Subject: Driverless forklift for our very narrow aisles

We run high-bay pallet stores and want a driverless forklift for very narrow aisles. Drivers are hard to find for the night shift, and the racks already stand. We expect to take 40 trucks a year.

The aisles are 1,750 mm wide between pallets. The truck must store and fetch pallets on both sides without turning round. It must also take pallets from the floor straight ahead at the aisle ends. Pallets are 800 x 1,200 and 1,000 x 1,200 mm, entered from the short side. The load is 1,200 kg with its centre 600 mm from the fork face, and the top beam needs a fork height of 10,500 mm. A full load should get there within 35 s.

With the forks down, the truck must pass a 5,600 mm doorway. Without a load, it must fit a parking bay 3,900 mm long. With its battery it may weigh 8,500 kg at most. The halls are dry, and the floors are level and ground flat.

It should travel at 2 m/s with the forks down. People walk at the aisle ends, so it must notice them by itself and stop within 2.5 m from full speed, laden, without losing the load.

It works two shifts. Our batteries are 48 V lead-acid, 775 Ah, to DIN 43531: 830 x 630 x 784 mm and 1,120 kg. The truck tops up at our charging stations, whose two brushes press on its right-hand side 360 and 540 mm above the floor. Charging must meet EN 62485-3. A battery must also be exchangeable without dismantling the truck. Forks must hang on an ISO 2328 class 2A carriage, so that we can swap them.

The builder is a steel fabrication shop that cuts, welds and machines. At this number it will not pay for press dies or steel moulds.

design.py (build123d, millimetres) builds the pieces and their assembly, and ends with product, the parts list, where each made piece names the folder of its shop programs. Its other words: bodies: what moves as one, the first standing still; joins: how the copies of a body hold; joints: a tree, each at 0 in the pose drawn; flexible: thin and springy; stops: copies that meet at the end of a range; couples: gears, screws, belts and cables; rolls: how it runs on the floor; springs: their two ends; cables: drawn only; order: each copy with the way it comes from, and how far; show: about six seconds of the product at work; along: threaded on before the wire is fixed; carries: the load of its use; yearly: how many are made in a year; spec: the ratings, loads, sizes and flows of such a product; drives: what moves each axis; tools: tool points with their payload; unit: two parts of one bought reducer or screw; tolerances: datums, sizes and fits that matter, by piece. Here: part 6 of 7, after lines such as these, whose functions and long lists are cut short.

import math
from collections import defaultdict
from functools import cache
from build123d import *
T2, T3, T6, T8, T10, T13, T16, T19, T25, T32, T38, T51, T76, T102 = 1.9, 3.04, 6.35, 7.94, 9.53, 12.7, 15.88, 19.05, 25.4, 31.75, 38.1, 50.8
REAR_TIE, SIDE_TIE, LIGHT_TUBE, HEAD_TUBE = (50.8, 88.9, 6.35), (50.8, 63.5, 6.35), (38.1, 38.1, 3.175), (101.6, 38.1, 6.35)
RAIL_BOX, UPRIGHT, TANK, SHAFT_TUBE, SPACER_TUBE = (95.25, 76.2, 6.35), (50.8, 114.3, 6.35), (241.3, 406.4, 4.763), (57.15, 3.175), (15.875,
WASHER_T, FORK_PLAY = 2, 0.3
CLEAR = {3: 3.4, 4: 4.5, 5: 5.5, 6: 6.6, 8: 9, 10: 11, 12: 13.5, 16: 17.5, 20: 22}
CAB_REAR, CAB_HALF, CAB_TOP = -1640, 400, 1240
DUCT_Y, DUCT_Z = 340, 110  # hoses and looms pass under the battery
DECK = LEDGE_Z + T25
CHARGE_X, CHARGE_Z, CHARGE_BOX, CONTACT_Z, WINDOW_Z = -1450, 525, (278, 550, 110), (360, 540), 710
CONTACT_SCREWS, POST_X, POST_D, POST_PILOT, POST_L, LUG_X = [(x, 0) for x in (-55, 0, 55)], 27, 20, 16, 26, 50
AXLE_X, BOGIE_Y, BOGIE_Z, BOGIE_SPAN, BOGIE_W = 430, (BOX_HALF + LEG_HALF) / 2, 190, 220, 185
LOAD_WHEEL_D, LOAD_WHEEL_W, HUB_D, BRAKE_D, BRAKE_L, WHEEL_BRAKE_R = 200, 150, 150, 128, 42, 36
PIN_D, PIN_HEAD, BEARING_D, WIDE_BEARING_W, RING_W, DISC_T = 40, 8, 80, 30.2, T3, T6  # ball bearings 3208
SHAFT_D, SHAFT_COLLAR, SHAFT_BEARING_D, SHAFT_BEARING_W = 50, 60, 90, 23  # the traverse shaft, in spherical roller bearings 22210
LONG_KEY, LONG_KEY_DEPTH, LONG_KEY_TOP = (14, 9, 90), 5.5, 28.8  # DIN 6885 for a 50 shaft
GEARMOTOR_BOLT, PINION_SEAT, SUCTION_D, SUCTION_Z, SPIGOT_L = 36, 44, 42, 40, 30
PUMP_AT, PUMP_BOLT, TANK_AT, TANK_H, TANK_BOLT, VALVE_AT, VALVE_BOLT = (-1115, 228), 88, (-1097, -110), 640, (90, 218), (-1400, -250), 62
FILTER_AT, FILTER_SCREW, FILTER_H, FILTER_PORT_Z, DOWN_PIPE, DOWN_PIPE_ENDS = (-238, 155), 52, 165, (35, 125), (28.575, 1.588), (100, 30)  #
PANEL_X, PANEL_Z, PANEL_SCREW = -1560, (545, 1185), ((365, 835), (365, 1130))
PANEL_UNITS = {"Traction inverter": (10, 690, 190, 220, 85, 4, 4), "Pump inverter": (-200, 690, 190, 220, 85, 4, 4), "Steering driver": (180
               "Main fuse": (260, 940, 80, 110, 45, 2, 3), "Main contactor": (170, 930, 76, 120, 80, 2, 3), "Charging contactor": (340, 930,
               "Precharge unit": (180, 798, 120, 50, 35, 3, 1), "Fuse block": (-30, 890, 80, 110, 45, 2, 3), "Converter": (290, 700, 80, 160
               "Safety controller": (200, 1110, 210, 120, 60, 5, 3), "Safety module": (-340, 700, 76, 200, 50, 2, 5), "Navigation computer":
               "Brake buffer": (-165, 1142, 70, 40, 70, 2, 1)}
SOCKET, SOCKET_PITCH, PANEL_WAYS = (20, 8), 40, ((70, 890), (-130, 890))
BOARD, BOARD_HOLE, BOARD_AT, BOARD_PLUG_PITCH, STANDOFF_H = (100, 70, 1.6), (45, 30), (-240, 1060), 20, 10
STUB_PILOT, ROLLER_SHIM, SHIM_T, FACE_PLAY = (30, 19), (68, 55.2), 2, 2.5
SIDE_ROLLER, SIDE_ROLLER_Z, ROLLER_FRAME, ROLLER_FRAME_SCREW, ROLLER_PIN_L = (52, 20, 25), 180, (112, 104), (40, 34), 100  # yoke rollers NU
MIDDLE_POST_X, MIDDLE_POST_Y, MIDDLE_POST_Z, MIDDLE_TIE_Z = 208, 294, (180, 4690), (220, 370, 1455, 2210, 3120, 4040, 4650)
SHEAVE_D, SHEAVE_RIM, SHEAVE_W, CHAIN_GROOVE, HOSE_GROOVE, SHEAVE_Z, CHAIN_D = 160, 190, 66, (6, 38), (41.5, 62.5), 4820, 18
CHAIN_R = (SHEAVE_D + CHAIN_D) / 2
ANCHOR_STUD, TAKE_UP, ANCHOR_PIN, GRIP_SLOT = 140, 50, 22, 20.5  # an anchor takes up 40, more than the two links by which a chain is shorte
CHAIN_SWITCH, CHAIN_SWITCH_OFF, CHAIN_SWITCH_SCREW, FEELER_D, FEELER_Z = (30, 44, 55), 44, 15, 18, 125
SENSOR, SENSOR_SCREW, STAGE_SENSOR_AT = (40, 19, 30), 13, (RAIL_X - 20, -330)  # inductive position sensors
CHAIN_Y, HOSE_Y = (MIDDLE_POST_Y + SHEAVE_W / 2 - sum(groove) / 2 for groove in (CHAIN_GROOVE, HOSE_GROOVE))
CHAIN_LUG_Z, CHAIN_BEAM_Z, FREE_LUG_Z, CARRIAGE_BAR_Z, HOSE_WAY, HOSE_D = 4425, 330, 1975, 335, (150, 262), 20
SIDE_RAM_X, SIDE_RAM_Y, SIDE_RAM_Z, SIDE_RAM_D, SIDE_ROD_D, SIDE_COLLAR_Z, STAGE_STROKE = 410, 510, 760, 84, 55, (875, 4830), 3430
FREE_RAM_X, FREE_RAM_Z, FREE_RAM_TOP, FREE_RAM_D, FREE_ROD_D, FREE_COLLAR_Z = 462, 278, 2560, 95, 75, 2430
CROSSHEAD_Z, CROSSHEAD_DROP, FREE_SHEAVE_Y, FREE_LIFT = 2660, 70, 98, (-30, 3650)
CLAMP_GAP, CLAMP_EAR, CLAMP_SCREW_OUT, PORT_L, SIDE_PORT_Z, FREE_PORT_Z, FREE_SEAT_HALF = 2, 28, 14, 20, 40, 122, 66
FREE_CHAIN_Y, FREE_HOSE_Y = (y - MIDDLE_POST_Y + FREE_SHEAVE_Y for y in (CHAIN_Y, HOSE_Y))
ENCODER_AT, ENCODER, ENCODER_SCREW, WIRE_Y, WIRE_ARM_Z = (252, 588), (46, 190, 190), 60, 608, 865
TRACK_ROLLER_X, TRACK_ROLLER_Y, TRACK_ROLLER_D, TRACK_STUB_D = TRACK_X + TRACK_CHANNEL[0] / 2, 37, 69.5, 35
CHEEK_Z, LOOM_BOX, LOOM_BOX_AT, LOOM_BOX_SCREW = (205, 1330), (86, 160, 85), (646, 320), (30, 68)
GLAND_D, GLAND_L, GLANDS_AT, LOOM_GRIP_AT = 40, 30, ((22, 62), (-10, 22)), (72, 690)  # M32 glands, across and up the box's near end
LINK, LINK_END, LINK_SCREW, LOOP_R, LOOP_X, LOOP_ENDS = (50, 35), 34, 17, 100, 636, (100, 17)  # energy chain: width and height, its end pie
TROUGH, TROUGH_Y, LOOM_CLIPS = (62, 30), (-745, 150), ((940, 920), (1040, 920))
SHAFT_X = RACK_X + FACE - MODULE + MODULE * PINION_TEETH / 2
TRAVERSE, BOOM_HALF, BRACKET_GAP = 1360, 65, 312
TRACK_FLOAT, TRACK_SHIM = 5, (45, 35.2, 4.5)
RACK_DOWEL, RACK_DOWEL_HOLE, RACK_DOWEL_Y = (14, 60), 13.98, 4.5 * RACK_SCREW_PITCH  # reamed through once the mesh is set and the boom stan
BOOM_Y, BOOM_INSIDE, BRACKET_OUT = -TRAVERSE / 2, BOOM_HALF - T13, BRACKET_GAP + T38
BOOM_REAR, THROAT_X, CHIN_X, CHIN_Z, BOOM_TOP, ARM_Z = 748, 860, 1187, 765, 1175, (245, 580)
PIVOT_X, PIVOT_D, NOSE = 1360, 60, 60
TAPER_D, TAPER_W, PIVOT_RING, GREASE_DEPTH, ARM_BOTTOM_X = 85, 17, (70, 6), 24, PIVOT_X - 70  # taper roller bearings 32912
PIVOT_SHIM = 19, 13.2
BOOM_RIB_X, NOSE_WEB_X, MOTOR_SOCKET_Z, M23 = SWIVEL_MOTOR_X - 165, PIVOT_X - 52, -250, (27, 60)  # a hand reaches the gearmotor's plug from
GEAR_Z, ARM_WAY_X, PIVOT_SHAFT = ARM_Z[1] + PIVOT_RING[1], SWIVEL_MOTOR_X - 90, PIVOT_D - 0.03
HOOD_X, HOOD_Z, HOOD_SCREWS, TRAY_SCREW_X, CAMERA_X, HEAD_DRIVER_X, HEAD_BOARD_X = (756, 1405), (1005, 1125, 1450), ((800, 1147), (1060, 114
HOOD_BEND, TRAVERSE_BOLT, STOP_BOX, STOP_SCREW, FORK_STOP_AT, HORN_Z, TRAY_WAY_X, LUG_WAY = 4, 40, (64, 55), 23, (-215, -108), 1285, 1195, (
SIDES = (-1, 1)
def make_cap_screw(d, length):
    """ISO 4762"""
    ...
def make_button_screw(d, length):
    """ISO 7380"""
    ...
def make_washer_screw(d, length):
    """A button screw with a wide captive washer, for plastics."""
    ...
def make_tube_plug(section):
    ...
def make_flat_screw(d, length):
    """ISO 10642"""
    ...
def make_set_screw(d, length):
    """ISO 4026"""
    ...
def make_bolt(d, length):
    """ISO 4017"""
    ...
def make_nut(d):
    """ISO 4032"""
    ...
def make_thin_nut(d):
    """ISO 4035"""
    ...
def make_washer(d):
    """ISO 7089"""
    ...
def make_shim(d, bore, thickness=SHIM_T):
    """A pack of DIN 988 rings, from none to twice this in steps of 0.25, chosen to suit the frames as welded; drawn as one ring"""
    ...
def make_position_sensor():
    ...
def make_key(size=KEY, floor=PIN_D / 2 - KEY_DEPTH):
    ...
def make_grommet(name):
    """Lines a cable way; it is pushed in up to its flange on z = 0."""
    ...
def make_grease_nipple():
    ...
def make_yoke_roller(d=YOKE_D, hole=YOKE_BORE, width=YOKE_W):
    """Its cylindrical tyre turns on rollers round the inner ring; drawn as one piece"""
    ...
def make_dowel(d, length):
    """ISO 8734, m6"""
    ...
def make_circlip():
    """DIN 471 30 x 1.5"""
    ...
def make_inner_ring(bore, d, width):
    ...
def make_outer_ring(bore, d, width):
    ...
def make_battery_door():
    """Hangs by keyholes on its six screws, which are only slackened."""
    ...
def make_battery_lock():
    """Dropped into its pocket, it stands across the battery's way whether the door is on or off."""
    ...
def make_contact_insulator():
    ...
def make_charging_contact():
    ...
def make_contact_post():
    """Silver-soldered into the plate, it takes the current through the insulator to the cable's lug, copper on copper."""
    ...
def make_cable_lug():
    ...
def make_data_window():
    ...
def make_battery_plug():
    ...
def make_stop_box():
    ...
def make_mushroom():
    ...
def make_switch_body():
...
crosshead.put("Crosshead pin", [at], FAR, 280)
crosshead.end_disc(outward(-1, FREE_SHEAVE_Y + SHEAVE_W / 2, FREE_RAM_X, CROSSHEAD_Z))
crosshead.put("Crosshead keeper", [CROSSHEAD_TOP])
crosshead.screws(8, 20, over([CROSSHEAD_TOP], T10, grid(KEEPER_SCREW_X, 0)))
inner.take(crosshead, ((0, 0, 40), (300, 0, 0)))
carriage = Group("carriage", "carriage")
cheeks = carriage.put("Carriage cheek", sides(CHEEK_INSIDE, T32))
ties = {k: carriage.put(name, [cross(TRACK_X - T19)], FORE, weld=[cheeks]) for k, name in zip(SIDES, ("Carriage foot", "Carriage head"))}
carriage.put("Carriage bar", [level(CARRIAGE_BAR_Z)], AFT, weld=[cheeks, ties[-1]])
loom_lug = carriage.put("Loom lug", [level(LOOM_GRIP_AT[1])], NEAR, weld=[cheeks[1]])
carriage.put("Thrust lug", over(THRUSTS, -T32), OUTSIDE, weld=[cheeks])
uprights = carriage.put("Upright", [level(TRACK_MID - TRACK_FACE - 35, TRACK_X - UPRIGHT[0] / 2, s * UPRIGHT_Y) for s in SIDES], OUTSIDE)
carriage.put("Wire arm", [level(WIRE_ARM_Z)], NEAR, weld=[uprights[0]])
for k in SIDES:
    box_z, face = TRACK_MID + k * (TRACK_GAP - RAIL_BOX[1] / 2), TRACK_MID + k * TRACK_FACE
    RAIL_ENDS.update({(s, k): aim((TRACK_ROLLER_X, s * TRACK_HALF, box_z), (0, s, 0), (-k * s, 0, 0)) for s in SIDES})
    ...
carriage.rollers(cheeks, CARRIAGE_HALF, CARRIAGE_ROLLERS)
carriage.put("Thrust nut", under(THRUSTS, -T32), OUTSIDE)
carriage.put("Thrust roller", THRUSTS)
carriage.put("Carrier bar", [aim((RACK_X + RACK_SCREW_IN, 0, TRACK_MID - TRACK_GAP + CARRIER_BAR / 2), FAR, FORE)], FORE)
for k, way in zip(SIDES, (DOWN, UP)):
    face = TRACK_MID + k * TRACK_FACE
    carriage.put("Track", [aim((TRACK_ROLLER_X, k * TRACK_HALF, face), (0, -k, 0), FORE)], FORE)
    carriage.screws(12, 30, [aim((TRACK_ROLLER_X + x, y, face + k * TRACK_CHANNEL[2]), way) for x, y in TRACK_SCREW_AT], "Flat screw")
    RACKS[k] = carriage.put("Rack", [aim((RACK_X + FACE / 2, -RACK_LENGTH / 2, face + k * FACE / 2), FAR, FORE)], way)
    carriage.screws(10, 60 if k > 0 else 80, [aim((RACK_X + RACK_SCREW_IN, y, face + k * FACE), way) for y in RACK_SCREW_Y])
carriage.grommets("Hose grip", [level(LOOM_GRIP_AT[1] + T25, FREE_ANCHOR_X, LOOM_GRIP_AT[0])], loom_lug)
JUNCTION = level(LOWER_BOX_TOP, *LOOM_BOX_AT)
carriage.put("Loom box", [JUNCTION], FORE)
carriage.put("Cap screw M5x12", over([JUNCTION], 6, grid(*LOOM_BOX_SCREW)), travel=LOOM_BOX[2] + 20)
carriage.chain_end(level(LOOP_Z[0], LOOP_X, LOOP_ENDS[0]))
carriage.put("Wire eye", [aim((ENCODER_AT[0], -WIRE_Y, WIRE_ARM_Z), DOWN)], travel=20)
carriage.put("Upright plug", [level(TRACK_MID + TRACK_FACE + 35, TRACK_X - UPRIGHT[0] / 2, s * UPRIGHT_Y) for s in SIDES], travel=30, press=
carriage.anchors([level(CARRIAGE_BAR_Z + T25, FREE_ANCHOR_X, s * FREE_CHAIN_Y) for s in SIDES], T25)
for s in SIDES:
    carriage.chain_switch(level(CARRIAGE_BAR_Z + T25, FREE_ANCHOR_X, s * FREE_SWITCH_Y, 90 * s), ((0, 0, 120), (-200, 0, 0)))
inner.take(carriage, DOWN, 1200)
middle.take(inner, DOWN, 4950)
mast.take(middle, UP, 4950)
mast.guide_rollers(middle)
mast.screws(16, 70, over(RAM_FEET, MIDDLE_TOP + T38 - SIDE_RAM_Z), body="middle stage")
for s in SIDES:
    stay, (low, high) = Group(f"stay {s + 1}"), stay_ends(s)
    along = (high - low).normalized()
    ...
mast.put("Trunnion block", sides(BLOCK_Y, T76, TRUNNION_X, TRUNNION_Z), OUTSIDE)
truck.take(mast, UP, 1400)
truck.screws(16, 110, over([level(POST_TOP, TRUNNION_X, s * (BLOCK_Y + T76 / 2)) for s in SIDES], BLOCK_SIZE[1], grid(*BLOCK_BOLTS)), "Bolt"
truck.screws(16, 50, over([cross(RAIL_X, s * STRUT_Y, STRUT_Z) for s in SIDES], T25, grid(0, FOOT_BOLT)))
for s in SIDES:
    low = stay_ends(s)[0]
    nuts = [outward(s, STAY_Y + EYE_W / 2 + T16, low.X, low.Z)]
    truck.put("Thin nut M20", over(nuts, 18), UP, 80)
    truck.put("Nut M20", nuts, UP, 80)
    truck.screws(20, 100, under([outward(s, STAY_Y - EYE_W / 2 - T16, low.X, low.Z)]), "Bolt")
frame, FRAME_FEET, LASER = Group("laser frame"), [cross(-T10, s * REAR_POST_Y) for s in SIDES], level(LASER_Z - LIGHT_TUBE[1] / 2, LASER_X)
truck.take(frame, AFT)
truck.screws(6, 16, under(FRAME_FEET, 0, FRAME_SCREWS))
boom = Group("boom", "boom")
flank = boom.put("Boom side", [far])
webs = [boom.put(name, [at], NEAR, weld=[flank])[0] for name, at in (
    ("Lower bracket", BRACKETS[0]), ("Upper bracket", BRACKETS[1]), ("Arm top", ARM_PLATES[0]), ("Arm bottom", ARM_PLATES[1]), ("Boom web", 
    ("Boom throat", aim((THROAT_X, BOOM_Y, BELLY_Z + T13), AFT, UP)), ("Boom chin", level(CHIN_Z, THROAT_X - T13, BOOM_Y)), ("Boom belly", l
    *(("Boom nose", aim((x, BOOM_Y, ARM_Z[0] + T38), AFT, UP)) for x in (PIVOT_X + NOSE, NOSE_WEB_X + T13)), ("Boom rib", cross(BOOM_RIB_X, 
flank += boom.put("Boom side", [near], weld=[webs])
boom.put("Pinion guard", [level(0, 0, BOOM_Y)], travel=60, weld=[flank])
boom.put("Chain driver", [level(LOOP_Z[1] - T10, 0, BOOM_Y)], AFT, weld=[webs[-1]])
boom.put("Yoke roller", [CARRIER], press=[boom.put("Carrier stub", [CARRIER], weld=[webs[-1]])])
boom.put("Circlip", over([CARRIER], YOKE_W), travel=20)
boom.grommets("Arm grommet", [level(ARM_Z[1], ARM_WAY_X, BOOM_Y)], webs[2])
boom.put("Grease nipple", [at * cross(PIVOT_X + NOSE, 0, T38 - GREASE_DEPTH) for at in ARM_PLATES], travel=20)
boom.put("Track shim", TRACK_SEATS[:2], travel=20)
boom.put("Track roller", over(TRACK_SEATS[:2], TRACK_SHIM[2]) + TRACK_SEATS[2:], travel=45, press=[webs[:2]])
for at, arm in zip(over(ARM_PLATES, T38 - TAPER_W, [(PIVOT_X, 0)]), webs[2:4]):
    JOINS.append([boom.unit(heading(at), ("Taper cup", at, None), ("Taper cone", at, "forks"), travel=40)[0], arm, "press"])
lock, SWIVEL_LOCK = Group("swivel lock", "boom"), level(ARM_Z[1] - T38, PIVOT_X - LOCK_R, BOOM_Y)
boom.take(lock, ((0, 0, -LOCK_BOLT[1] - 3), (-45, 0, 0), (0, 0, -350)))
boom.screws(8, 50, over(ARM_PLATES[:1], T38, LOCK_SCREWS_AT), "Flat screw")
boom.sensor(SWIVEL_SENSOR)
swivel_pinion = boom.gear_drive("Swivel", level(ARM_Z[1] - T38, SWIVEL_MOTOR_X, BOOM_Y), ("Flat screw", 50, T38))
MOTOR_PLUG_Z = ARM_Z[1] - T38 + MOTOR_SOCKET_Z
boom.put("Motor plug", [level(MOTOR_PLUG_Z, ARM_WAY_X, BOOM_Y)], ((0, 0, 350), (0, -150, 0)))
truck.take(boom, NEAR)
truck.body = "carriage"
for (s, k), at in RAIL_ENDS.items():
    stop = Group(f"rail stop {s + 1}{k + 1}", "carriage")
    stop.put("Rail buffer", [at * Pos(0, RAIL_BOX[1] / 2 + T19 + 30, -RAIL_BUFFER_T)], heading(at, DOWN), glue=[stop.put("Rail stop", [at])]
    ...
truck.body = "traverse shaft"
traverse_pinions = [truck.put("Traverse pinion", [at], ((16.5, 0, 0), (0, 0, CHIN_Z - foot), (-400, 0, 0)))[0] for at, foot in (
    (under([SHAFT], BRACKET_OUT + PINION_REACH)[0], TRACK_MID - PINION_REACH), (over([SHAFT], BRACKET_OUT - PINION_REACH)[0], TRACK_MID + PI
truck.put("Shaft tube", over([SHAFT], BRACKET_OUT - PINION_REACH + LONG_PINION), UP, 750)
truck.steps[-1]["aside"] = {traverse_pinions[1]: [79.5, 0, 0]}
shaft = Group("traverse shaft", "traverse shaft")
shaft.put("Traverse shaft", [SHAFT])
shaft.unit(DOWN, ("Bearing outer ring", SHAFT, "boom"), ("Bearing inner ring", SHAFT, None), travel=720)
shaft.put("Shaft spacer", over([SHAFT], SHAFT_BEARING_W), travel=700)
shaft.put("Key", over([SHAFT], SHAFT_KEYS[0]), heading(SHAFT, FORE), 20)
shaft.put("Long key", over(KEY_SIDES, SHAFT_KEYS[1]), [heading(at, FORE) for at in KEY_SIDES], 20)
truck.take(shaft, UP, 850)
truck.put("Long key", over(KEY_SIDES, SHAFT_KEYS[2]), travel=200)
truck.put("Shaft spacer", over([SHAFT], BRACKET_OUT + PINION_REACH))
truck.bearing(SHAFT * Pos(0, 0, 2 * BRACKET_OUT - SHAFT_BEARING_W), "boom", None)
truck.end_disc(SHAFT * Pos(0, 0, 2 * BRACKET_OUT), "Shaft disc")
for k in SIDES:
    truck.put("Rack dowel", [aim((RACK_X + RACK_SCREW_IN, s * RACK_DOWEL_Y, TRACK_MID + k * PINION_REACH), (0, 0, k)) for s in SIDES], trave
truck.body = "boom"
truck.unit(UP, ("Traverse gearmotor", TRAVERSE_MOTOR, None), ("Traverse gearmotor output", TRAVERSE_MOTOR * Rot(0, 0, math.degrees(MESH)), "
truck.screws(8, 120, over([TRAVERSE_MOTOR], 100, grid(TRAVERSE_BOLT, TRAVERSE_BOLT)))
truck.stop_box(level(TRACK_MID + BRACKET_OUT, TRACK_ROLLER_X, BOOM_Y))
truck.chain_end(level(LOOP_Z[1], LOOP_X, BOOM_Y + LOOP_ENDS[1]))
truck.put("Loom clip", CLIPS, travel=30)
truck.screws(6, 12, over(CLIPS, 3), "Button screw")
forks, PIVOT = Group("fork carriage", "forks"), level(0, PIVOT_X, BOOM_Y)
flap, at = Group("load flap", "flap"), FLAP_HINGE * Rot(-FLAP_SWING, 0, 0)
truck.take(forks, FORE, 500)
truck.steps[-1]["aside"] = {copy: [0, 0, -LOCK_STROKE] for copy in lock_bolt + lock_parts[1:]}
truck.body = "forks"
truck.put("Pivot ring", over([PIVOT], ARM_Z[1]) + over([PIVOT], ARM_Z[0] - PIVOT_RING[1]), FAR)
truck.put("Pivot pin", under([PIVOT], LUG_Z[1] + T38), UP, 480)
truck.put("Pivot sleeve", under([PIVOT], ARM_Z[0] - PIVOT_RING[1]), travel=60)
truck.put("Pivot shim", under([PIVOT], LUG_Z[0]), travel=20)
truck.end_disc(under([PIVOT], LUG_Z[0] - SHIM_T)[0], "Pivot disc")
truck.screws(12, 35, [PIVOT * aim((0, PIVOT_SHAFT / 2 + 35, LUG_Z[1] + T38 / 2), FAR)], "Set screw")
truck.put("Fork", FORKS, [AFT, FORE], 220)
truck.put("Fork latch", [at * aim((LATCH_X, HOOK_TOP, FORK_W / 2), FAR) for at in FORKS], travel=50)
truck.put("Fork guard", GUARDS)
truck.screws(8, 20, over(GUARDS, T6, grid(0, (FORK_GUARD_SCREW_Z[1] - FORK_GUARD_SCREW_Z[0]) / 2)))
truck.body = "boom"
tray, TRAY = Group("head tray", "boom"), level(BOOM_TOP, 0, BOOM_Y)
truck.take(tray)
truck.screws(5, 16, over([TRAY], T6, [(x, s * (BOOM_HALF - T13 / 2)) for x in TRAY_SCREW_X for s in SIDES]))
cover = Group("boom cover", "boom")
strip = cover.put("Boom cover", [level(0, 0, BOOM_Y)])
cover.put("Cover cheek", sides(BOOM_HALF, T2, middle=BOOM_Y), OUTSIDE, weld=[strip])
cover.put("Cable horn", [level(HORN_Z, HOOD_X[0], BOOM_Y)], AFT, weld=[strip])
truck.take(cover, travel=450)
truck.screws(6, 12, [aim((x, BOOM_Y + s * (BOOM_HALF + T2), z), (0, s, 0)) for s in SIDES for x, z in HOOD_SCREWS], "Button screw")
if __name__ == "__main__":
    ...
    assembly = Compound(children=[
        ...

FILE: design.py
        *[at * make_pressure_sensor() for at in PLACES["Pressure sensor"]],  # Pressure sensor
        *[at * make_electrical_panel() for at in PLACES["Electrical panel"]],  # Electrical panel
        *[at * make_fan() for at in PLACES["Fan"]],  # Fan
        *[at * make_cap_screw(4, 30) for at in PLACES["Cap screw M4x30"]],  # Cap screw M4x30
        *[at * make_unit("Traction inverter") for at in PLACES["Traction inverter"]],  # Traction inverter
        *[at * make_cap_screw(5, 12) for at in PLACES["Cap screw M5x12"]],  # Cap screw M5x12
        *[at * make_unit("Pump inverter") for at in PLACES["Pump inverter"]],  # Pump inverter
        *[at * make_unit("Steering driver") for at in PLACES["Steering driver"]],  # Steering driver
        *[at * make_unit("Main fuse") for at in PLACES["Main fuse"]],  # Main fuse
        *[at * make_unit("Main contactor") for at in PLACES["Main contactor"]],  # Main contactor
        *[at * make_unit("Charging contactor") for at in PLACES["Charging contactor"]],  # Charging contactor
        *[at * make_unit("Precharge unit") for at in PLACES["Precharge unit"]],  # Precharge unit
        *[at * make_unit("Fuse block") for at in PLACES["Fuse block"]],  # Fuse block
        *[at * make_unit("Converter") for at in PLACES["Converter"]],  # Converter
        *[at * make_unit("Sounder") for at in PLACES["Sounder"]],  # Sounder
        *[at * make_unit("Safety controller") for at in PLACES["Safety controller"]],  # Safety controller
        *[at * make_unit("Safety module") for at in PLACES["Safety module"]],  # Safety module
        *[at * make_unit("Brake buffer") for at in PLACES["Brake buffer"]],  # Brake buffer
        *[at * make_unit("Navigation computer") for at in PLACES["Navigation computer"]],  # Navigation computer
        *[at * make_standoff() for at in PLACES["Standoff"]],  # Standoff
        *[at * make_io_board() for at in PLACES["IO board"]],  # IO board
        *[at * make_cap_screw(3, 8) for at in PLACES["Cap screw M3x8"]],  # Cap screw M3x8
        *[at * make_cap_screw(6, 20) for at in PLACES["Cap screw M6x20"]],  # Cap screw M6x20
        *[at * make_charging_contact() for at in PLACES["Charging contact"]],  # Charging contact
        *[at * make_contact_post() for at in PLACES["Contact post"]],  # Contact post
        *[at * make_contact_insulator() for at in PLACES["Contact insulator"]],  # Contact insulator
        *[at * make_flat_screw(8, 30) for at in PLACES["Flat screw M8x30"]],  # Flat screw M8x30
        *[at * make_washer(8) for at in PLACES["Washer M8"]],  # Washer M8
        *[at * make_nut(8) for at in PLACES["Nut M8"]],  # Nut M8
        *[at * make_cable_lug() for at in PLACES["Cable lug"]],  # Cable lug
        *[at * make_cap_screw(10, 20) for at in PLACES["Cap screw M10x20"]],  # Cap screw M10x20
        *[at * make_washer_screw(6, 16) for at in PLACES["Washer screw M6x16"]],  # Washer screw M6x16
        *[at * make_data_window() for at in PLACES["Data window"]],  # Data window
        *[at * make_button_screw(6, 20) for at in PLACES["Button screw M6x20"]],  # Button screw M6x20
        *[at * make_battery_plug() for at in PLACES["Battery plug"]],  # Battery plug
        *[at * make_battery_socket() for at in PLACES["Battery socket"]],  # Battery socket
        *[at * make_stop_box() for at in PLACES["Stop box"]],  # Stop box
        *[at * make_mushroom() for at in PLACES["Stop box mushroom"]],  # Stop box mushroom
        *[at * make_cap_screw(5, 65) for at in PLACES["Cap screw M5x65"]],  # Cap screw M5x65
        *[at * make_lamp_housing() for at in PLACES["Lamp housing"]],  # Lamp housing
        *[at * make_switch_body() for at in PLACES["Stop switch"]],  # Stop switch
        *[at * make_mushroom() for at in PLACES["Stop mushroom"]],  # Stop mushroom
        *[at * make_switch_nut() for at in PLACES["Switch nut"]],  # Switch nut
        *[at * make_leg_lamp() for at in PLACES["Leg lamp"]],  # Leg lamp
        *[at * make_battery() for at in PLACES["Battery"]],  # Battery
        *[at * make_battery_lock() for at in PLACES["Battery lock"]],  # Battery lock
        *[at * make_battery_door() for at in PLACES["Battery door"]],  # Battery door
        *[at * make_button_screw(8, 16) for at in PLACES["Button screw M8x16"]],  # Button screw M8x16
        *[at * make_battery_lid() for at in PLACES["Battery lid"]],  # Battery lid
        *[at * make_panel_spacer() for at in PLACES["Panel spacer"]],  # Panel spacer
        *[at * make_side_panel() for at in PLACES["Side panel"]],  # Side panel
        *[at * make_hinge_pin() for at in PLACES["Hinge pin"]],  # Hinge pin
        *[at * make_button_screw(6, 35) for at in PLACES["Button screw M6x35"]],  # Button screw M6x35
        *[at * make_door() for at in PLACES["Door"]],  # Door
        *[at * make_hinge_socket() for at in PLACES["Hinge socket"]],  # Hinge socket
        *[at * make_door_handle() for at in PLACES["Door handle"]],  # Door handle
        *[at * make_door_lock() for at in PLACES["Door lock"]],  # Door lock
        *[at * make_button_screw(5, 8) for at in PLACES["Button screw M5x8"]],  # Button screw M5x8
        *[at * make_door_cam() for at in PLACES["Door cam"]],  # Door cam
        *[at * make_button_screw(5, 10) for at in PLACES["Button screw M5x10"]],  # Button screw M5x10
        *[at * make_screen_bezel() for at in PLACES["Screen bezel"]],  # Screen bezel
        *[at * make_insert() for at in PLACES["Insert M5"]],  # Insert M5
        *[at * make_screen() for at in PLACES["Screen"]],  # Screen
        *[at * make_cowl() for at in PLACES["Cowl"]],  # Cowl
        *[at * make_button_plate() for at in PLACES["Button plate"]],  # Button plate
        *[at * make_switch_body() for at in PLACES["Reset switch"]],  # Reset switch
        *[at * make_reset_knob() for at in PLACES["Reset knob"]],  # Reset knob
        *[at * make_light_strip(-1, front=True) for at in PLACES["Front light strip near"]],  # Front light strip near
        *[at * make_light_strip(-1, front=False) for at in PLACES["Tail light strip near"]],  # Tail light strip near
        *[at * make_light_strip(1, front=True) for at in PLACES["Front light strip far"]],  # Front light strip far
        *[at * make_light_strip(1, front=False) for at in PLACES["Tail light strip far"]],  # Tail light strip far
        *[at * make_switch_body() for at in PLACES["Key switch"]],  # Key switch
        *[at * make_switch_key() for at in PLACES["Switch key"]],  # Switch key
        *[at * make_switch_body() for at in PLACES["Start switch"]],  # Start switch
        *[at * make_reset_knob() for at in PLACES["Start knob"]],  # Start knob
        *[at * make_aerial() for at in PLACES["Aerial"]],  # Aerial
        *[at * make_cowl_bridge() for at in PLACES["Cowl bridge"]],  # Cowl bridge
        *[at * make_cap_screw(6, 16) for at in PLACES["Cap screw M6x16"]],  # Cap screw M6x16

        *[at * make_hatch() for at in PLACES["Hatch"]],  # Hatch
        *[at * make_magnet() for at in PLACES["Magnet"]],  # Magnet
        *[at * make_mast_rail() for at in PLACES["Mast rail"]],  # Mast rail
        *[at * make_fixed_foot() for at in PLACES["Fixed foot"]],  # Fixed foot
        *[at * make_foot_lug() for at in PLACES["Foot lug"]],  # Foot lug
        *[at * make_trunnion_arm() for at in PLACES["Trunnion arm"]],  # Trunnion arm
        *[at * make_trunnion_bar() for at in PLACES["Trunnion bar"]],  # Trunnion bar
        *[at * make_lower_shelf() for at in PLACES["Lower shelf"]],  # Lower shelf
        *[at * make_upper_shelf() for at in PLACES["Upper shelf"]],  # Upper shelf
        *[at * make_rear_post() for at in PLACES["Rear post"]],  # Rear post
        *[at * make_rear_tie() for at in PLACES["Rear tie"]],  # Rear tie
        *[at * make_anchor_beam() for at in PLACES["Anchor beam"]],  # Anchor beam
        *[at * make_light_tie() for at in PLACES["Light tie"]],  # Light tie
        *[at * make_side_tie() for at in PLACES["Side tie"]],  # Side tie
        *[at * make_collar() for at in PLACES["Collar"]],  # Collar
        *[at * make_fixed_head() for at in PLACES["Fixed head"]],  # Fixed head
        *[at * make_lifting_eye() for at in PLACES["Lifting eye"]],  # Lifting eye
        *[at * make_stay_lug() for at in PLACES["Stay lug"]],  # Stay lug
        *[at * make_stay_spreader() for at in PLACES["Stay spreader"]],  # Stay spreader
        *[at * make_chain_lug() for at in PLACES["Chain lug"]],  # Chain lug
        *[at * make_ram_seat() for at in PLACES["Ram seat"]],  # Ram seat
        *[at * make_ram_gusset() for at in PLACES["Ram gusset"]],  # Ram gusset
        *[at * make_ram_collar() for at in PLACES["Ram collar"]],  # Ram collar
        *[at * make_encoder_bracket() for at in PLACES["Encoder bracket"]],  # Encoder bracket
        *[at * make_chain_anchor() for at in PLACES["Chain anchor"]],  # Chain anchor
        *[at * make_thin_nut(20) for at in PLACES["Thin nut M20"]],  # Thin nut M20
        *[at * make_nut(20) for at in PLACES["Nut M20"]],  # Nut M20
        *[at * make_chain_switch() for at in PLACES["Chain switch"]],  # Chain switch
        *[at * make_chain_feeler() for at in PLACES["Chain feeler"]],  # Chain feeler
        *[at * make_position_sensor() for at in PLACES["Position sensor"]],  # Position sensor
        *[at * make_cap_screw(5, 30) for at in PLACES["Cap screw M5x30"]],  # Cap screw M5x30
        *[at * make_grommet("Hose grip") for at in PLACES["Hose grip"]],  # Hose grip
        *[at * make_wire_encoder() for at in PLACES["Wire encoder"]],  # Wire encoder
        *[at * make_side_barrel() for at in PLACES["Side ram barrel"]],  # Side ram barrel
        *[at * make_side_plunger() for at in PLACES["Side ram plunger"]],  # Side ram plunger
        *[at * make_cap_screw(12, 45) for at in PLACES["Cap screw M12x45"]],  # Cap screw M12x45
        *[at * make_ram_cap() for at in PLACES["Ram cap"]],  # Ram cap
        *[at * make_cap_screw(10, 50) for at in PLACES["Cap screw M10x50"]],  # Cap screw M10x50
        *[at * make_stage_rail() for at in PLACES["Stage rail"]],  # Stage rail
        *[at * make_middle_tie() for at in PLACES["Middle tie"]],  # Middle tie
        *[at * make_middle_post() for at in PLACES["Middle post"]],  # Middle post
        *[at * make_middle_foot() for at in PLACES["Middle foot"]],  # Middle foot
        *[at * make_cross_brace() for at in PLACES["Cross brace"]],  # Cross brace
        *[at * make_middle_bar() for at in PLACES["Middle bar"]],  # Middle bar
        *[at * make_post_lid() for at in PLACES["Post lid"]],  # Post lid
        *[at * make_sheave_cheek() for at in PLACES["Sheave cheek"]],  # Sheave cheek
        *[at * make_chain_keeper() for at in PLACES["Chain keeper"]],  # Chain keeper
        *[at * make_middle_head() for at in PLACES["Middle head"]],  # Middle head
        *[at * make_head_tube() for at in PLACES["Head tube"]],  # Head tube
        *[at * make_guide_cheek() for at in PLACES["Guide cheek"]],  # Guide cheek
        *[at * make_roller_stub() for at in PLACES["Roller stub"]],  # Roller stub
        *[at * make_shim(*ROLLER_SHIM) for at in PLACES["Roller shim"]],  # Roller shim
        *[at * make_mast_roller() for at in PLACES["Mast roller"]],  # Mast roller
        *[at * make_frame_shim() for at in PLACES["Frame shim"]],  # Frame shim
        *[at * make_roller_frame() for at in PLACES["Roller frame"]],  # Roller frame
        *[at * make_guide_shim() for at in PLACES["Guide shim"]],  # Guide shim
        *[at * make_guide_frame() for at in PLACES["Guide frame"]],  # Guide frame
        *[at * make_yoke_roller(*SIDE_ROLLER) for at in PLACES["Side roller"]],  # Side roller
        *[at * make_dowel(SIDE_ROLLER[1], ROLLER_PIN_L) for at in PLACES["Roller pin"]],  # Roller pin
        *[at * make_flat_screw(12, 70) for at in PLACES["Flat screw M12x70"]],  # Flat screw M12x70
        *[at * make_tube_plug(HEAD_TUBE) for at in PLACES["Head tube plug"]],  # Head tube plug
        *[at * make_yoke_roller() for at in PLACES["Yoke roller"]],  # Yoke roller
        *[at * make_guide_pin() for at in PLACES["Guide pin"]],  # Guide pin
        *[at * make_sheave() for at in PLACES["Sheave"]],  # Sheave
        *[at * make_sheave_spacer() for at in PLACES["Sheave spacer"]],  # Sheave spacer
        *[at * make_sheave_pin() for at in PLACES["Sheave pin"]],  # Sheave pin
        *[at * make_inner_foot() for at in PLACES["Inner foot"]],  # Inner foot
        *[at * make_chain_beam() for at in PLACES["Chain beam"]],  # Chain beam
        *[at * make_cross_brace(T16) for at in PLACES["Inner brace"]],  # Inner brace
        *[at * make_inner_head() for at in PLACES["Inner head"]],  # Inner head
        *[at * make_free_seat() for at in PLACES["Free seat"]],  # Free seat
        *[at * make_free_gusset() for at in PLACES["Free gusset"]],  # Free gusset
        *[at * make_free_collar() for at in PLACES["Free collar"]],  # Free collar
        *[at * make_free_lug() for at in PLACES["Free lug"]],  # Free lug
        *[at * make_grommet("Foot grommet") for at in PLACES["Foot grommet"]],  # Foot grommet
        *[at * make_free_barrel() for at in PLACES["Free ram barrel"]],  # Free ram barrel
        *[at * make_free_plunger() for at in PLACES["Free ram plunger"]],  # Free ram plunger
        *[at * make_cap_screw(12, 70) for at in PLACES["Cap screw M12x70"]],  # Cap screw M12x70
        *[at * make_free_cap() for at in PLACES["Free cap"]],  # Free cap
        *[at * make_crosshead() for at in PLACES["Crosshead"]],  # Crosshead
        *[at * make_crosshead_spacer() for at in PLACES["Crosshead spacer"]],  # Crosshead spacer
        *[at * make_crosshead_pin() for at in PLACES["Crosshead pin"]],  # Crosshead pin
        *[at * make_crosshead_keeper() for at in PLACES["Crosshead keeper"]],  # Crosshead keeper
        *[at * make_carriage_cheek() for at in PLACES["Carriage cheek"]],  # Carriage cheek
        *[at * make_carriage_foot() for at in PLACES["Carriage foot"]],  # Carriage foot
        *[at * make_carriage_head() for at in PLACES["Carriage head"]],  # Carriage head
        *[at * make_carriage_bar() for at in PLACES["Carriage bar"]],  # Carriage bar
        *[at * make_thrust_lug() for at in PLACES["Thrust lug"]],  # Thrust lug
        *[at * make_upright() for at in PLACES["Upright"]],  # Upright
        *[at * make_wire_arm() for at in PLACES["Wire arm"]],  # Wire arm
        *[at * make_rail_box() for at in PLACES["Rail box"]],  # Rail box
        *[at * make_rail_plate(CLEAR[10]) for at in PLACES["Lower rail plate"]],  # Lower rail plate
        *[at * make_rail_cap() for at in PLACES["Rail cap"]],  # Rail cap
        *[at * make_rail_plate() for at in PLACES["Rail plate"]],  # Rail plate
        *[at * make_thrust_nut() for at in PLACES["Thrust nut"]],  # Thrust nut
        *[at * make_thrust_roller() for at in PLACES["Thrust roller"]],  # Thrust roller
        *[at * make_carrier_bar() for at in PLACES["Carrier bar"]],  # Carrier bar
        *[at * make_track() for at in PLACES["Track"]],  # Track
        *[at * make_flat_screw(12, 30) for at in PLACES["Flat screw M12x30"]],  # Flat screw M12x30
        *[at * make_rack() for at in PLACES["Rack"]],  # Rack
        *[at * make_dowel(*RACK_DOWEL) for at in PLACES["Rack dowel"]],  # Rack dowel
        *[at * make_cap_screw(10, 80) for at in PLACES["Cap screw M10x80"]],  # Cap screw M10x80
        *[at * make_cap_screw(10, 60) for at in PLACES["Cap screw M10x60"]],  # Cap screw M10x60
        *[at * make_loom_box() for at in PLACES["Loom box"]],  # Loom box
        *[at * make_loom_lug() for at in PLACES["Loom lug"]],  # Loom lug
        *[at * make_chain_trough() for at in PLACES["Chain trough"]],  # Chain trough
        *[at * make_chain_driver() for at in PLACES["Chain driver"]],  # Chain driver
        *[at * make_chain_end() for at in PLACES["Energy chain end"]],  # Energy chain end
        *[at * make_loom_clip() for at in PLACES["Loom clip"]],  # Loom clip
        *[at * make_cap_screw(5, 45) for at in PLACES["Cap screw M5x45"]],  # Cap screw M5x45
        *[at * make_wire_eye() for at in PLACES["Wire eye"]],  # Wire eye
        *[at * make_tube_plug(UPRIGHT) for at in PLACES["Upright plug"]],  # Upright plug
        *[at * make_cap_screw(16, 70) for at in PLACES["Cap screw M16x70"]],  # Cap screw M16x70
        *[at * make_stay_tube() for at in PLACES["Stay tube"]],  # Stay tube
        *[at * make_stay_plug() for at in PLACES["Stay plug"]],  # Stay plug
        *[at * make_stay_plug() for at in PLACES["Left stay plug"]],  # Left stay plug
        *[at * make_rod_end() for at in PLACES["Rod end"]],  # Rod end
        *[at * make_rod_end() for at in PLACES["Left rod end"]],  # Left rod end
        *[at * make_thin_nut(20) for at in PLACES["Left thin nut"]],  # Left thin nut
        *[at * make_bolt(20, 100) for at in PLACES["Bolt M20x100"]],  # Bolt M20x100
        *[at * make_trunnion_block() for at in PLACES["Trunnion block"]],  # Trunnion block
        *[at * make_bolt(16, 110) for at in PLACES["Bolt M16x110"]],  # Bolt M16x110
        *[at * make_frame_bar() for at in PLACES["Frame bar"]],  # Frame bar
        *[at * make_frame_arm() for at in PLACES["Frame arm"]],  # Frame arm
        *[at * make_frame_foot() for at in PLACES["Frame foot"]],  # Frame foot
        *[at * make_laser_floor() for at in PLACES["Laser floor"]],  # Laser floor
        *[at * make_laser_hoop() for at in PLACES["Laser hoop"]],  # Laser hoop
        *[at * make_tube_plug(LIGHT_TUBE) for at in PLACES["Frame plug"]],  # Frame plug
        *[at * make_laser_base() for at in PLACES["Laser base"]],  # Laser base
        *[at * make_navigation_laser() for at in PLACES["Navigation laser"]],  # Navigation laser
        *[at * make_boom_side() for at in PLACES["Boom side"]],  # Boom side
        *[at * make_lower_bracket() for at in PLACES["Lower bracket"]],  # Lower bracket
        *[at * make_upper_bracket() for at in PLACES["Upper bracket"]],  # Upper bracket
        *[at * make_arm_top() for at in PLACES["Arm top"]],  # Arm top
        *[at * make_arm_bottom() for at in PLACES["Arm bottom"]],  # Arm bottom
        *[at * make_boom_web() for at in PLACES["Boom web"]],  # Boom web
        *[at * make_boom_throat() for at in PLACES["Boom throat"]],  # Boom throat
        *[at * make_boom_chin() for at in PLACES["Boom chin"]],  # Boom chin
        *[at * make_boom_belly() for at in PLACES["Boom belly"]],  # Boom belly
        *[at * make_boom_nose() for at in PLACES["Boom nose"]],  # Boom nose
        *[at * make_boom_rib() for at in PLACES["Boom rib"]],  # Boom rib
        *[at * make_carrier_plate() for at in PLACES["Carrier plate"]],  # Carrier plate
        *[at * make_pinion_guard() for at in PLACES["Pinion guard"]],  # Pinion guard
        *[at * make_carrier_stub() for at in PLACES["Carrier stub"]],  # Carrier stub
        *[at * make_circlip() for at in PLACES["Circlip"]],  # Circlip
        *[at * make_grommet("Arm grommet") for at in PLACES["Arm grommet"]],  # Arm grommet
        *[at * make_grease_nipple() for at in PLACES["Grease nipple"]],  # Grease nipple
        *[at * make_track_roller() for at in PLACES["Track roller"]],  # Track roller
        *[at * make_shim(*TRACK_SHIM) for at in PLACES["Track shim"]],  # Track shim
        *[at * make_taper_cup() for at in PLACES["Taper cup"]],  # Taper cup
        *[at * make_taper_cone() for at in PLACES["Taper cone"]],  # Taper cone
        *[at * make_swivel_case() for at in PLACES["Swivel gearmotor"]],  # Swivel gearmotor
        *[at * make_gearmotor_output() for at in PLACES["Swivel gearmotor output"]],  # Swivel gearmotor output
        *[at * make_flat_screw(8, 50) for at in PLACES["Flat screw M8x50"]],  # Flat screw M8x50
        *[at * make_rail_stop() for at in PLACES["Rail stop"]],  # Rail stop
        *[at * make_rail_buffer() for at in PLACES["Rail buffer"]],  # Rail buffer
        *[at * make_flat_screw(12, 35) for at in PLACES["Flat screw M12x35"]],  # Flat screw M12x35
        *[at * make_traverse_pinion() for at in PLACES["Traverse pinion"]],  # Traverse pinion
        *[at * make_shaft_tube() for at in PLACES["Shaft tube"]],  # Shaft tube
        *[at * make_shaft_disc() for at in PLACES["Shaft disc"]],  # Shaft disc
        *[at * make_traverse_shaft() for at in PLACES["Traverse shaft"]],  # Traverse shaft
        *[at * make_outer_ring(SHAFT_D, SHAFT_BEARING_D, SHAFT_BEARING_W) for at in PLACES["Bearing outer ring"]],  # Bearing outer ring
        *[at * make_inner_ring(SHAFT_D, SHAFT_BEARING_D, SHAFT_BEARING_W) for at in PLACES["Bearing inner ring"]],  # Bearing inner ring
        *[at * make_shaft_spacer() for at in PLACES["Shaft spacer"]],  # Shaft spacer
        *[at * make_key(LONG_KEY, LONG_KEY_FLOOR) for at in PLACES["Long key"]],  # Long key
        *[at * make_traverse_case() for at in PLACES["Traverse gearmotor"]],  # Traverse gearmotor
        *[at * make_traverse_output() for at in PLACES["Traverse gearmotor output"]],  # Traverse gearmotor output
        *[at * make_cap_screw(8, 120) for at in PLACES["Cap screw M8x120"]],  # Cap screw M8x120
        *[at * make_fork_plate() for at in PLACES["Fork plate"]],  # Fork plate
        *[at * make_fork_bar() for at in PLACES["Fork bar"]],  # Fork bar
        *[at * make_lower_lug() for at in PLACES["Lower lug"]],  # Lower lug
        *[at * make_fork_rib() for at in PLACES["Fork rib"]],  # Fork rib
        *[at * make_upper_lug() for at in PLACES["Upper lug"]],  # Upper lug
        *[at * make_flap_cheek() for at in PLACES["Flap cheek"]],  # Flap cheek
        *[at * make_grommet("Head grommet") for at in PLACES["Head grommet"]],  # Head grommet
        *[at * make_swivel_buffer() for at in PLACES["Swivel buffer"]],  # Swivel buffer
        *[at * make_swivel_gear() for at in PLACES["Swivel gear"]],  # Swivel gear
        *[at * make_lock_solenoid() for at in PLACES["Lock solenoid"]],  # Lock solenoid
        *[at * make_lock_plunger() for at in PLACES["Lock plunger"]],  # Lock plunger
        *[at * make_lock_bolt() for at in PLACES["Lock bolt"]],  # Lock bolt
        *[at * make_motor_plug() for at in PLACES["Motor plug"]],  # Motor plug
        *[at * make_cap_screw(12, 60) for at in PLACES["Cap screw M12x60"]],  # Cap screw M12x60
        *[at * make_cap_screw(10, 12) for at in PLACES["Cap screw M10x12"]],  # Cap screw M10x12
        *[at * make_flap_spring() for at in PLACES["Flap spring"]],  # Flap spring
        *[at * make_load_flap() for at in PLACES["Load flap"]],  # Load flap
        *[at * make_button_screw(8, 12) for at in PLACES["Button screw M8x12"]],  # Button screw M8x12
        *[at * make_shoulder_screw() for at in PLACES["Shoulder screw"]],  # Shoulder screw
        *[at * make_pallet_sensor() for at in PLACES["Pallet sensor"]],  # Pallet sensor
        *[at * make_pivot_ring() for at in PLACES["Pivot ring"]],  # Pivot ring
        *[at * make_pivot_pin() for at in PLACES["Pivot pin"]],  # Pivot pin
        *[at * make_pivot_sleeve() for at in PLACES["Pivot sleeve"]],  # Pivot sleeve
        *[at * make_shim(*PIVOT_SHIM) for at in PLACES["Pivot shim"]],  # Pivot shim
        *[at * make_pivot_disc() for at in PLACES["Pivot disc"]],  # Pivot disc
        *[at * make_set_screw(12, 35) for at in PLACES["Set screw M12x35"]],  # Set screw M12x35
        *[at * make_fork() for at in PLACES["Fork"]],  # Fork
        *[at * make_fork_latch() for at in PLACES["Fork latch"]],  # Fork latch
        *[at * make_fork_guard() for at in PLACES["Fork guard"]],  # Fork guard
        *[at * make_head_tray() for at in PLACES["Head tray"]],  # Head tray
        *[at * make_grommet("Tray grommet") for at in PLACES["Tray grommet"]],  # Tray grommet
        *[at * make_unit("Steering driver") for at in PLACES["Head driver"]],  # Head driver
        *[at * make_pallet_camera() for at in PLACES["Pallet camera"]],  # Pallet camera
        *[at * make_cap_screw(5, 16) for at in PLACES["Cap screw M5x16"]],  # Cap screw M5x16
        *[at * make_boom_cover() for at in PLACES["Boom cover"]],  # Boom cover
        *[at * make_cover_cheek() for at in PLACES["Cover cheek"]],  # Cover cheek
        *[at * make_cable_horn() for at in PLACES["Cable horn"]],  # Cable horn
        *[at * make_button_screw(6, 12) for at in PLACES["Button screw M6x12"]],  # Button screw M6x12
    ])

# ==================================================================== product
S355, S235, C45, ALLOY, ALUMINIUM = "structural steel S355", "mild steel S235", "steel C45", "alloy steel 42CrMo4", "aluminium 5052-H32"
BLACK, GREY, RED, BRIGHT, DARK = "#262627 paint", "#b9b9b9 paint", "#8a3338 paint", "zinc steel", "blackened steel"
CASING, YELLOW, STOP_RED = "#2a2a2b plastic", "#e6df1c plastic", "#c8232c plastic"
STANDARDS = {"Cap screw": "ISO4762", "Button screw": "ISO7380", "Flat screw": "ISO10642", "Bolt": "ISO4017", "Nut": "ISO4032", "Thin nut": "ISO4035", "Set screw": "ISO4026", "Washer": "ISO7089"}


def made(material, finish, *names):
    return {name: {"folder": name.lower().replace(" ", "_"), "material": material, "finish": finish} for name in names}


def bought(name, kg, finish, threads=None, material="steel"):
    return {"bought": name, "grams": round(1000 * kg, 1), "finish": finish, "material": material, **({"threads": threads} if threads else {})}


def point(at):
    return [round(c, 2) for c in at.position]


def hinge(name, on, at, axis, moves=None, **words):
    return {"name": name, "type": "hinge", "on": on, "moves": moves or name, "at": list(at), "axis": list(axis), **words}


def slide(name, on, moves, at, axis, reach):
    return {"name": name, "type": "slide", "on": on, "moves": moves, "at": list(at), "axis": list(axis), "range": list(reach)}


def cable(d, finish, *route, radius=None):
    """A cable, hose or chain through rounded corners; a fourth number is a corner's own radius. A body's name stands before the corners that it carries."""
    body, corners, through = "frame", [], []
    for item in route:
        body, corners = (item, corners) if isinstance(item, str) else (body, [*corners, (body, Vector(*tuple(item)[:3]), [*item, radius or 3.3 * d][3])])
    ways = [(b - a).normalized() for (_, a, _), (_, b, _) in zip(corners, corners[1:])]
    for (body, at, bend), before, after in zip(corners, [ways[0], *ways], [*ways, ways[-1]]):
        run = bend * math.tan(math.radians(before.get_angle(after)) / 2)
        for point, way in ((at - before * run, before), (at + after * run, after)):
            if not through or (point - Vector(through[-1][1])).length > 1:
                through.append([body, [round(c, 2) for c in point], [round(c, 4) + 0.0 for c in way]])
    return {"d": d, "finish": finish, "through": through}


def over_sheave(body, x, y, z):
    return body, *((x + s * CHAIN_R, y, z + CHAIN_R, CHAIN_R) for s in SIDES)


def reeved(s, y):
    """From a clamp on the fixed mast over the main sheave, and through the inner stage's foot."""
    back, front = MIDDLE_POST_X - CHAIN_R, MIDDLE_POST_X + CHAIN_R
    return ((back, s * y, CHAIN_LUG_Z + 30), *over_sheave("middle stage", MIDDLE_POST_X, s * y, SHEAVE_Z), "inner stage", (front, s * y, CHAIN_BEAM_Z + 60), (front, s * y, HOSE_WAY[1]), (front, s * HOSE_WAY[0], HOSE_WAY[1]))


def socket(name, across=0, up=0):
    """The mouth of a socket on the electrical panel, counted from the unit's middle."""
    y, z, _, _, depth, *_ = PANEL_UNITS[name]
    return PANEL_X - T8 - depth - SOCKET[1], -y - across * SOCKET_PITCH, z + up * SOCKET_PITCH


def header(across, up):
    """A connector on the panel's input and output board."""
    return PANEL_X - T8 - STANDOFF_H - BOARD[2], -BOARD_AT[0] - across * BOARD_PLUG_PITCH, BOARD_AT[1] + up * BOARD_HOLE[1]


def in_boom(*corners):
    return [(x, BOOM_Y + y, z) for x, y, z in corners]


def in_forks(*corners):
    return "forks", *((PIVOT_X + x, BOOM_Y + y, z) for x, y, z in corners)


def duct(y, z):
    """From the foot of the panel, under the drive plate and through a duct, to the foot of the mast."""
    return (-1650, y, 460), (-980, y, 460), (-980, y, z), (100, y, z)


def from_module(across, up, y, z):
    """From a socket of the safety module to the foot of the mast."""
    _, socket_y, socket_z = at = socket("Safety module", across, up)
    return at, (-1650, socket_y, socket_z), *([(-1650, socket_y, 460)] if y != socket_y else []), *duct(y, z)


def behind(switch):
    """A panel switch's terminals, and a corner behind them."""
    return [point(switch * Pos(0, 0, -depth)) for depth in (38, 60)]


PLUS, MINUS, PHASE, LOOM, HOSE, CHAIN, CONDUIT = "red rubber", "black rubber", "orange rubber", "black rubber", "black rubber", "blackened steel", "#a9a9ab plastic"
TRAVERSE_DRIVER_X, SWIVEL_DRIVER_X = HEAD_DRIVER_X
DRIVER_TOP, HEAD_BOARD_TOP = BOOM_TOP + T6 + PANEL_UNITS["Steering driver"][4] + SOCKET[1], BOOM_TOP + T6 + STANDOFF_H + BOARD[2]
CHAIN_END, LUG_END = TAKE_UP + ANCHOR_PIN, CAB_HALF + CHARGE_BOX[2] + T10 - POST_L - 32
SIDE_PORT, SUCTION_PORT = (SIDE_RAM_X - SIDE_RAM_D / 2 - PORT_L, SIDE_RAM_Z + SIDE_PORT_Z), point(SPIGOT * Pos(0, 0, SPIGOT_L))
FILTER_IN, FILTER_OUT, PIPE_TOP = point(FILTER * Pos(0, -44, FILTER_PORT_Z[0])), point(FILTER * Pos(44, 0, FILTER_PORT_Z[1])), point(RETURN_PIPE * Pos(0, 0, make_down_pipe().bounding_box().max.Z))
BRAKE_FACE, BRAKE_LEAD_Z = BOGIE_Y - LOAD_WHEEL_W / 2 - RING_W - FORK_PLAY, LOAD_WHEEL_D / 2 + WHEEL_BRAKE_R
MAIN_SWITCH_X, MAIN_SWITCH_Z, FREE_SWITCH_IN = MIDDLE_POST_X - CHAIN_R - CHAIN_SWITCH_OFF, CHAIN_LUG_Z + 30, FREE_SWITCH_Y - CHAIN_SWITCH[0] / 2
GLAND_IN, GLAND_OUT = (point(JUNCTION * Pos(x, -LOOM_BOX[1] / 2 - GLAND_L, z)) for x, z in GLANDS_AT)
LOOP_LOW, LOOP_HIGH, CLIP_Y, CLIP_Z = *(z + LINK[1] / 2 for z in LOOP_Z), BOOM_HALF + HOSE_D / 2 + 3, LOOM_CLIPS[0][1] - 20
LOOP = "boom", *((LOOP_X, BOOM_Y + LOOP_ENDS[1] - LOOP_R - 2, z, LOOP_R) for z in (LOOP_LOW, LOOP_HIGH))

# Rails: 48 V from the battery through plug (640 A), main fuse (500 A) and main contactor (600 A) to the traction inverter (350 A peak) and the pump inverter (450 A peak) on
#   120 mm2 cores. A rated lift draws 360 A for 28 s; while it lifts, the computer holds traction to 140 A. Every thinner branch is fused where it leaves: 250 A for charging
#   (70 mm2), 15 A each for converter and precharge (4 mm2), and on the contactor's output 100 A (35 mm2) to the fuse block, which gives 30 A to the steering driver and 80 A, by
#   the mast loom, to the two head drivers. The plus charging contact is dead until the computer closes the charging contactor. Both poles are insulated from the chassis.
#   24 V, 25 A from the converter, which the key switch turns on, to safety controller, safety module, board, computer and, by the mast loom, the head's logic and lock (4 A).
# Start: the precharge unit fills the drives' capacitors through its resistor; at 90 % of the battery's voltage the safety controller closes the main contactor.
# Motors: traction has three cores of 50 mm2 and the pump three of 70 mm2, and each a lead for encoder and temperature; a gearmotor has one hybrid cable that its brake shares.
#   The traction brake's first step has the traction inverter's brake output; its second step and the four wheel brakes have three outputs of the safety module. The cabinet's board
#   switches the solenoids, the light strips and the leg lamps; the head's, the same board, reads the load sensor and works the swivel lock.
#   The computer feeds laser, screen, data coupler, fan and sounder, and has the start button and the aerials. CAN runs in every loom between inverters, drivers and controllers.
# Limits: steering, traverse and swivel have absolute encoders, checked by a sensor at each end of the traverse and one under the swivel. The safety module reads the height
#   encoder, the sensor that sees the middle stage at rest, the pressure sensor that weighs the load, and the main chains' slack switches; the free chains' switches and the
#   traverse sensors join the loom in its box, and the swivel and flap sensors go to the traverse driver's safe inputs. Height and load set the speed; slack stops lowering.
# Stop circuit: three scanners, five stop buttons on the chassis and two on the head (through the mast loom) feed the safety controller on two channels. It takes torque off
#   the inverters and drivers and cuts the supply of all four solenoids, so that the valves and the head's brakes close. A stop button also drops the main
#   contactor, without load; a scanner doesn't. Either reset button restarts it.
# Braking is graded by the measured fork height, so that the load never pitches the truck over its bogies. The traction brake's first step (20 N m, 0.26 m/s2) always closes at once.
#   To 500 high, with the swivel locked, all the others close with it (1.3 m/s2, from 2 m/s); to 3,700 only the wheel brakes do (0.8 m/s2, from 1 m/s); above that, with the swivel
#   unlocked or with no valid height, none does (from 0.3 m/s). What was held off closes at standstill, or after 1.5 s. The buffer keeps the module and these coils alive for that
#   time if the plug is pulled or the converter fails; 24 V from outside at the buffer lifts the brakes for towing.
# Most plugs, the hose fittings and the ties that hold the looms to the frame aren't drawn
CABLES = [
    # Leaf chains BL 634
    *(cable(CHAIN_D, CHAIN, (MIDDLE_POST_X - CHAIN_R, s * CHAIN_Y, CHAIN_LUG_Z + T32 / 2 + CHAIN_END), *over_sheave("middle stage", MIDDLE_POST_X, s * CHAIN_Y, SHEAVE_Z),
            "inner stage", (MIDDLE_POST_X + CHAIN_R, s * CHAIN_Y, CHAIN_BEAM_Z + T38 + CHAIN_END)) for s in SIDES),
    *(cable(CHAIN_D, CHAIN, "inner stage", (FREE_RAM_X - CHAIN_R, s * FREE_CHAIN_Y, FREE_LUG_Z + T25 / 2 + CHAIN_END), *over_sheave("crosshead", FREE_RAM_X, s * FREE_CHAIN_Y, CROSSHEAD_Z),
            "carriage", (FREE_ANCHOR_X, s * FREE_CHAIN_Y, CARRIAGE_BAR_Z + T25 + CHAIN_END)) for s in SIDES),
    # Draw wire of the height encoder
    cable(1.5, "stainless steel", (ENCODER_AT[0], -WIRE_Y, ENCODER_AT[1] + ENCODER[2] / 2), "carriage", (ENCODER_AT[0], -WIRE_Y, WIRE_ARM_Z - WIRE_EYE_H)),
    # Hoses, for 54 l/min: tank to pump (32 bore), pump to valves and valves to filter (16), filter to down pipe (19), valves to the side rams (10) and to the free ram (12)
    cable(SUCTION_D, HOSE, SUCTION_PORT, (-1385, *SUCTION_PORT[1:]), (-1385, SUCTION_PORT[1], 990), (-1385, PUMP_AT[1], 990), (PUMP_AT[0] - 55, PUMP_AT[1], 990), radius=130),
    cable(24, HOSE, (*PUMP_AT, DECK + 530), (*PUMP_AT, 1140), (-1435, PUMP_AT[1], 1140), (-1435, -115, 1140), (-1435, -115, 600), (-1435, -195, 600)),
    cable(24, HOSE, (-1350, -250, 600), (-1265, -250, 600), (-1265, -250, FILTER_IN[2]), (FILTER_IN[0], -130, FILTER_IN[2]), FILTER_IN),
    cable(28, HOSE, FILTER_OUT, (*PIPE_TOP[:2], FILTER_OUT[2]), PIPE_TOP, radius=85),
    cable(17, HOSE, (-1450, -292, 598), (-1508, -292, 598), (-1508, -292, DUCT_Z + 20), (-1200, -292, DUCT_Z + 20), (-1040, -DUCT_Y, DUCT_Z + 20), (130, -DUCT_Y, DUCT_Z + 20), (130, -380, SIDE_PORT[1]),
          (270, -SIDE_RAM_Y, SIDE_PORT[1]), (SIDE_PORT[0], -SIDE_RAM_Y, SIDE_PORT[1])),
    cable(17, HOSE, (-1450, -292, 636), (-1548, -292, 636), (-1548, -292, DUCT_Z - 20), (-1200, -292, DUCT_Z - 20), (-1040, -DUCT_Y, DUCT_Z - 20), (130, -DUCT_Y, DUCT_Z - 20), (130, 350, DUCT_Z - 20),
          (130, 380, SIDE_PORT[1]), (270, SIDE_RAM_Y, SIDE_PORT[1]), (SIDE_PORT[0], SIDE_RAM_Y, SIDE_PORT[1])),
    cable(HOSE_D, HOSE, (-1450, -292, 617), (-1528, -292, 617), (-1528, -292, DUCT_Z), (-1200, -292, DUCT_Z), (-1040, -DUCT_Y, DUCT_Z), (-100, -DUCT_Y, DUCT_Z), (40, -HOSE_Y, DUCT_Z), (MIDDLE_POST_X - CHAIN_R, -HOSE_Y, DUCT_Z),
          *reeved(-1, HOSE_Y), (FREE_RAM_X, -HOSE_WAY[0], HOSE_WAY[1]), (FREE_RAM_X, -135, FREE_RAM_Z + FREE_PORT_Z), (FREE_RAM_X, -FREE_RAM_D / 2 - PORT_L, FREE_RAM_Z + FREE_PORT_Z), radius=62),
    # Mast loom through its grip to the box on the carriage, on through the energy chain between the traverse rails and along the boom's far side, and the head's wiring
    cable(HOSE_D, LOOM, socket("Fuse block", -0.5, -1), (-1690, 50, 850), (-1690, 310, 850), (-1690, 310, 486), (-1005, 310, 486), (-1005, 310, DUCT_Z), (90, 310, DUCT_Z), (90, 310, 600),
          (MIDDLE_POST_X - CHAIN_R, HOSE_Y, 800), *reeved(1, HOSE_Y), (450, HOSE_WAY[0], HOSE_WAY[1]), (450, 110, 420), (FREE_RAM_X - CHAIN_R, FREE_HOSE_Y, 700), (FREE_RAM_X - CHAIN_R, FREE_HOSE_Y, FREE_LUG_Z + 30),
          *over_sheave("crosshead", FREE_RAM_X, FREE_HOSE_Y, CROSSHEAD_Z), "carriage", (FREE_ANCHOR_X, LOOM_GRIP_AT[0], LOOM_GRIP_AT[1] + 50), (FREE_ANCHOR_X, LOOM_GRIP_AT[0], GLAND_IN[2]),
          (GLAND_IN[0], LOOM_GRIP_AT[0] + 20, GLAND_IN[2]), GLAND_IN, radius=61),
    cable(LINK[1], CASING, "carriage", (LOOP_X, LOOP_ENDS[0], LOOP_LOW), *LOOP, (LOOP_X, BOOM_Y + LOOP_ENDS[1], LOOP_HIGH)),
    cable(HOSE_D, LOOM, "carriage", GLAND_OUT, (LOOP_X, LOOP_ENDS[0] + LINK_END, LOOP_LOW), *LOOP, *in_boom((LOOP_X, LOOP_ENDS[1] + LINK_END + 61, LOOP_HIGH), (760, LOOP_ENDS[1] + LINK_END + 61, LOOP_HIGH), (900, CLIP_Y, CLIP_Z),
          (1075, CLIP_Y, CLIP_Z), (1150, 30, CLIP_Z + 40), (TRAY_WAY_X, 30, 1050), (TRAY_WAY_X, 30, 1320), (SWIVEL_DRIVER_X - 40, 20, 1320), (SWIVEL_DRIVER_X - 40, 20, DRIVER_TOP)), radius=61),
    cable(4, LOOM, "carriage", (FREE_ANCHOR_X, -FREE_SWITCH_IN, 385), (FREE_ANCHOR_X, FREE_SWITCH_IN, 385)),  # from one free chain's switch to the other's
    cable(4, LOOM, "carriage", (FREE_ANCHOR_X, FREE_SWITCH_IN, 405), (FREE_ANCHOR_X, 25, 405), (FREE_ANCHOR_X, 25, 570), (600, 25, 570), (600, 200, 570), (610, LOOM_BOX_AT[1] - LOOM_BOX[1] / 2, 570)),  # and on to the box
    *(cable(4, LOOM, "carriage", (TRACK_ROLLER_X - SENSOR[0] / 2, s * 771, 390), (588, s * 771, 390), (588, s * 771, 560), (600, s * 730, 560), (600, LOOM_BOX_AT[1] + s * 120, 560), (610, LOOM_BOX_AT[1] + s * LOOM_BOX[1] / 2, 560))
      for s in SIDES),  # traverse sensors
    cable(10, LOOM, "boom", *in_boom((SWIVEL_DRIVER_X - 40, -20, DRIVER_TOP), (SWIVEL_DRIVER_X - 40, -20, 1285), (TRAVERSE_DRIVER_X + 40, -20, 1285), (TRAVERSE_DRIVER_X + 40, -20, DRIVER_TOP))),  # driver to driver
    cable(12, LOOM, "boom", *in_boom((TRAVERSE_DRIVER_X + 40, 20, DRIVER_TOP), (TRAVERSE_DRIVER_X + 40, 20, 1350), (TRAY_WAY_X, 4, 1350), (TRAY_WAY_X, 4, 1110), (SHAFT_X + 310, 4, 1110))),  # traverse gearmotor
    cable(10, LOOM, "boom", *in_boom((SWIVEL_DRIVER_X, -20, DRIVER_TOP), (SWIVEL_DRIVER_X, -20, 1290), (TRAY_WAY_X, -14, 1290), (TRAY_WAY_X, -14, 715), (ARM_WAY_X, 0, 715), (ARM_WAY_X, 0, MOTOR_PLUG_Z + M23[1]))),  # swivel gearmotor
    cable(4, LOOM, "boom", *in_boom((TRAVERSE_DRIVER_X, -20, DRIVER_TOP), (TRAVERSE_DRIVER_X, -20, 1305), (TRAY_WAY_X + 6, -23, 1305), (TRAY_WAY_X + 6, -23, 695), (ARM_WAY_X, -10, 695), (ARM_WAY_X, -10, 500), (ARM_WAY_X, -45, 440),
          (ARM_WAY_X, -45, 254), (1200, 0, 254), (ARM_BOTTOM_X - SENSOR[2], 0, 254))),  # swivel sensor
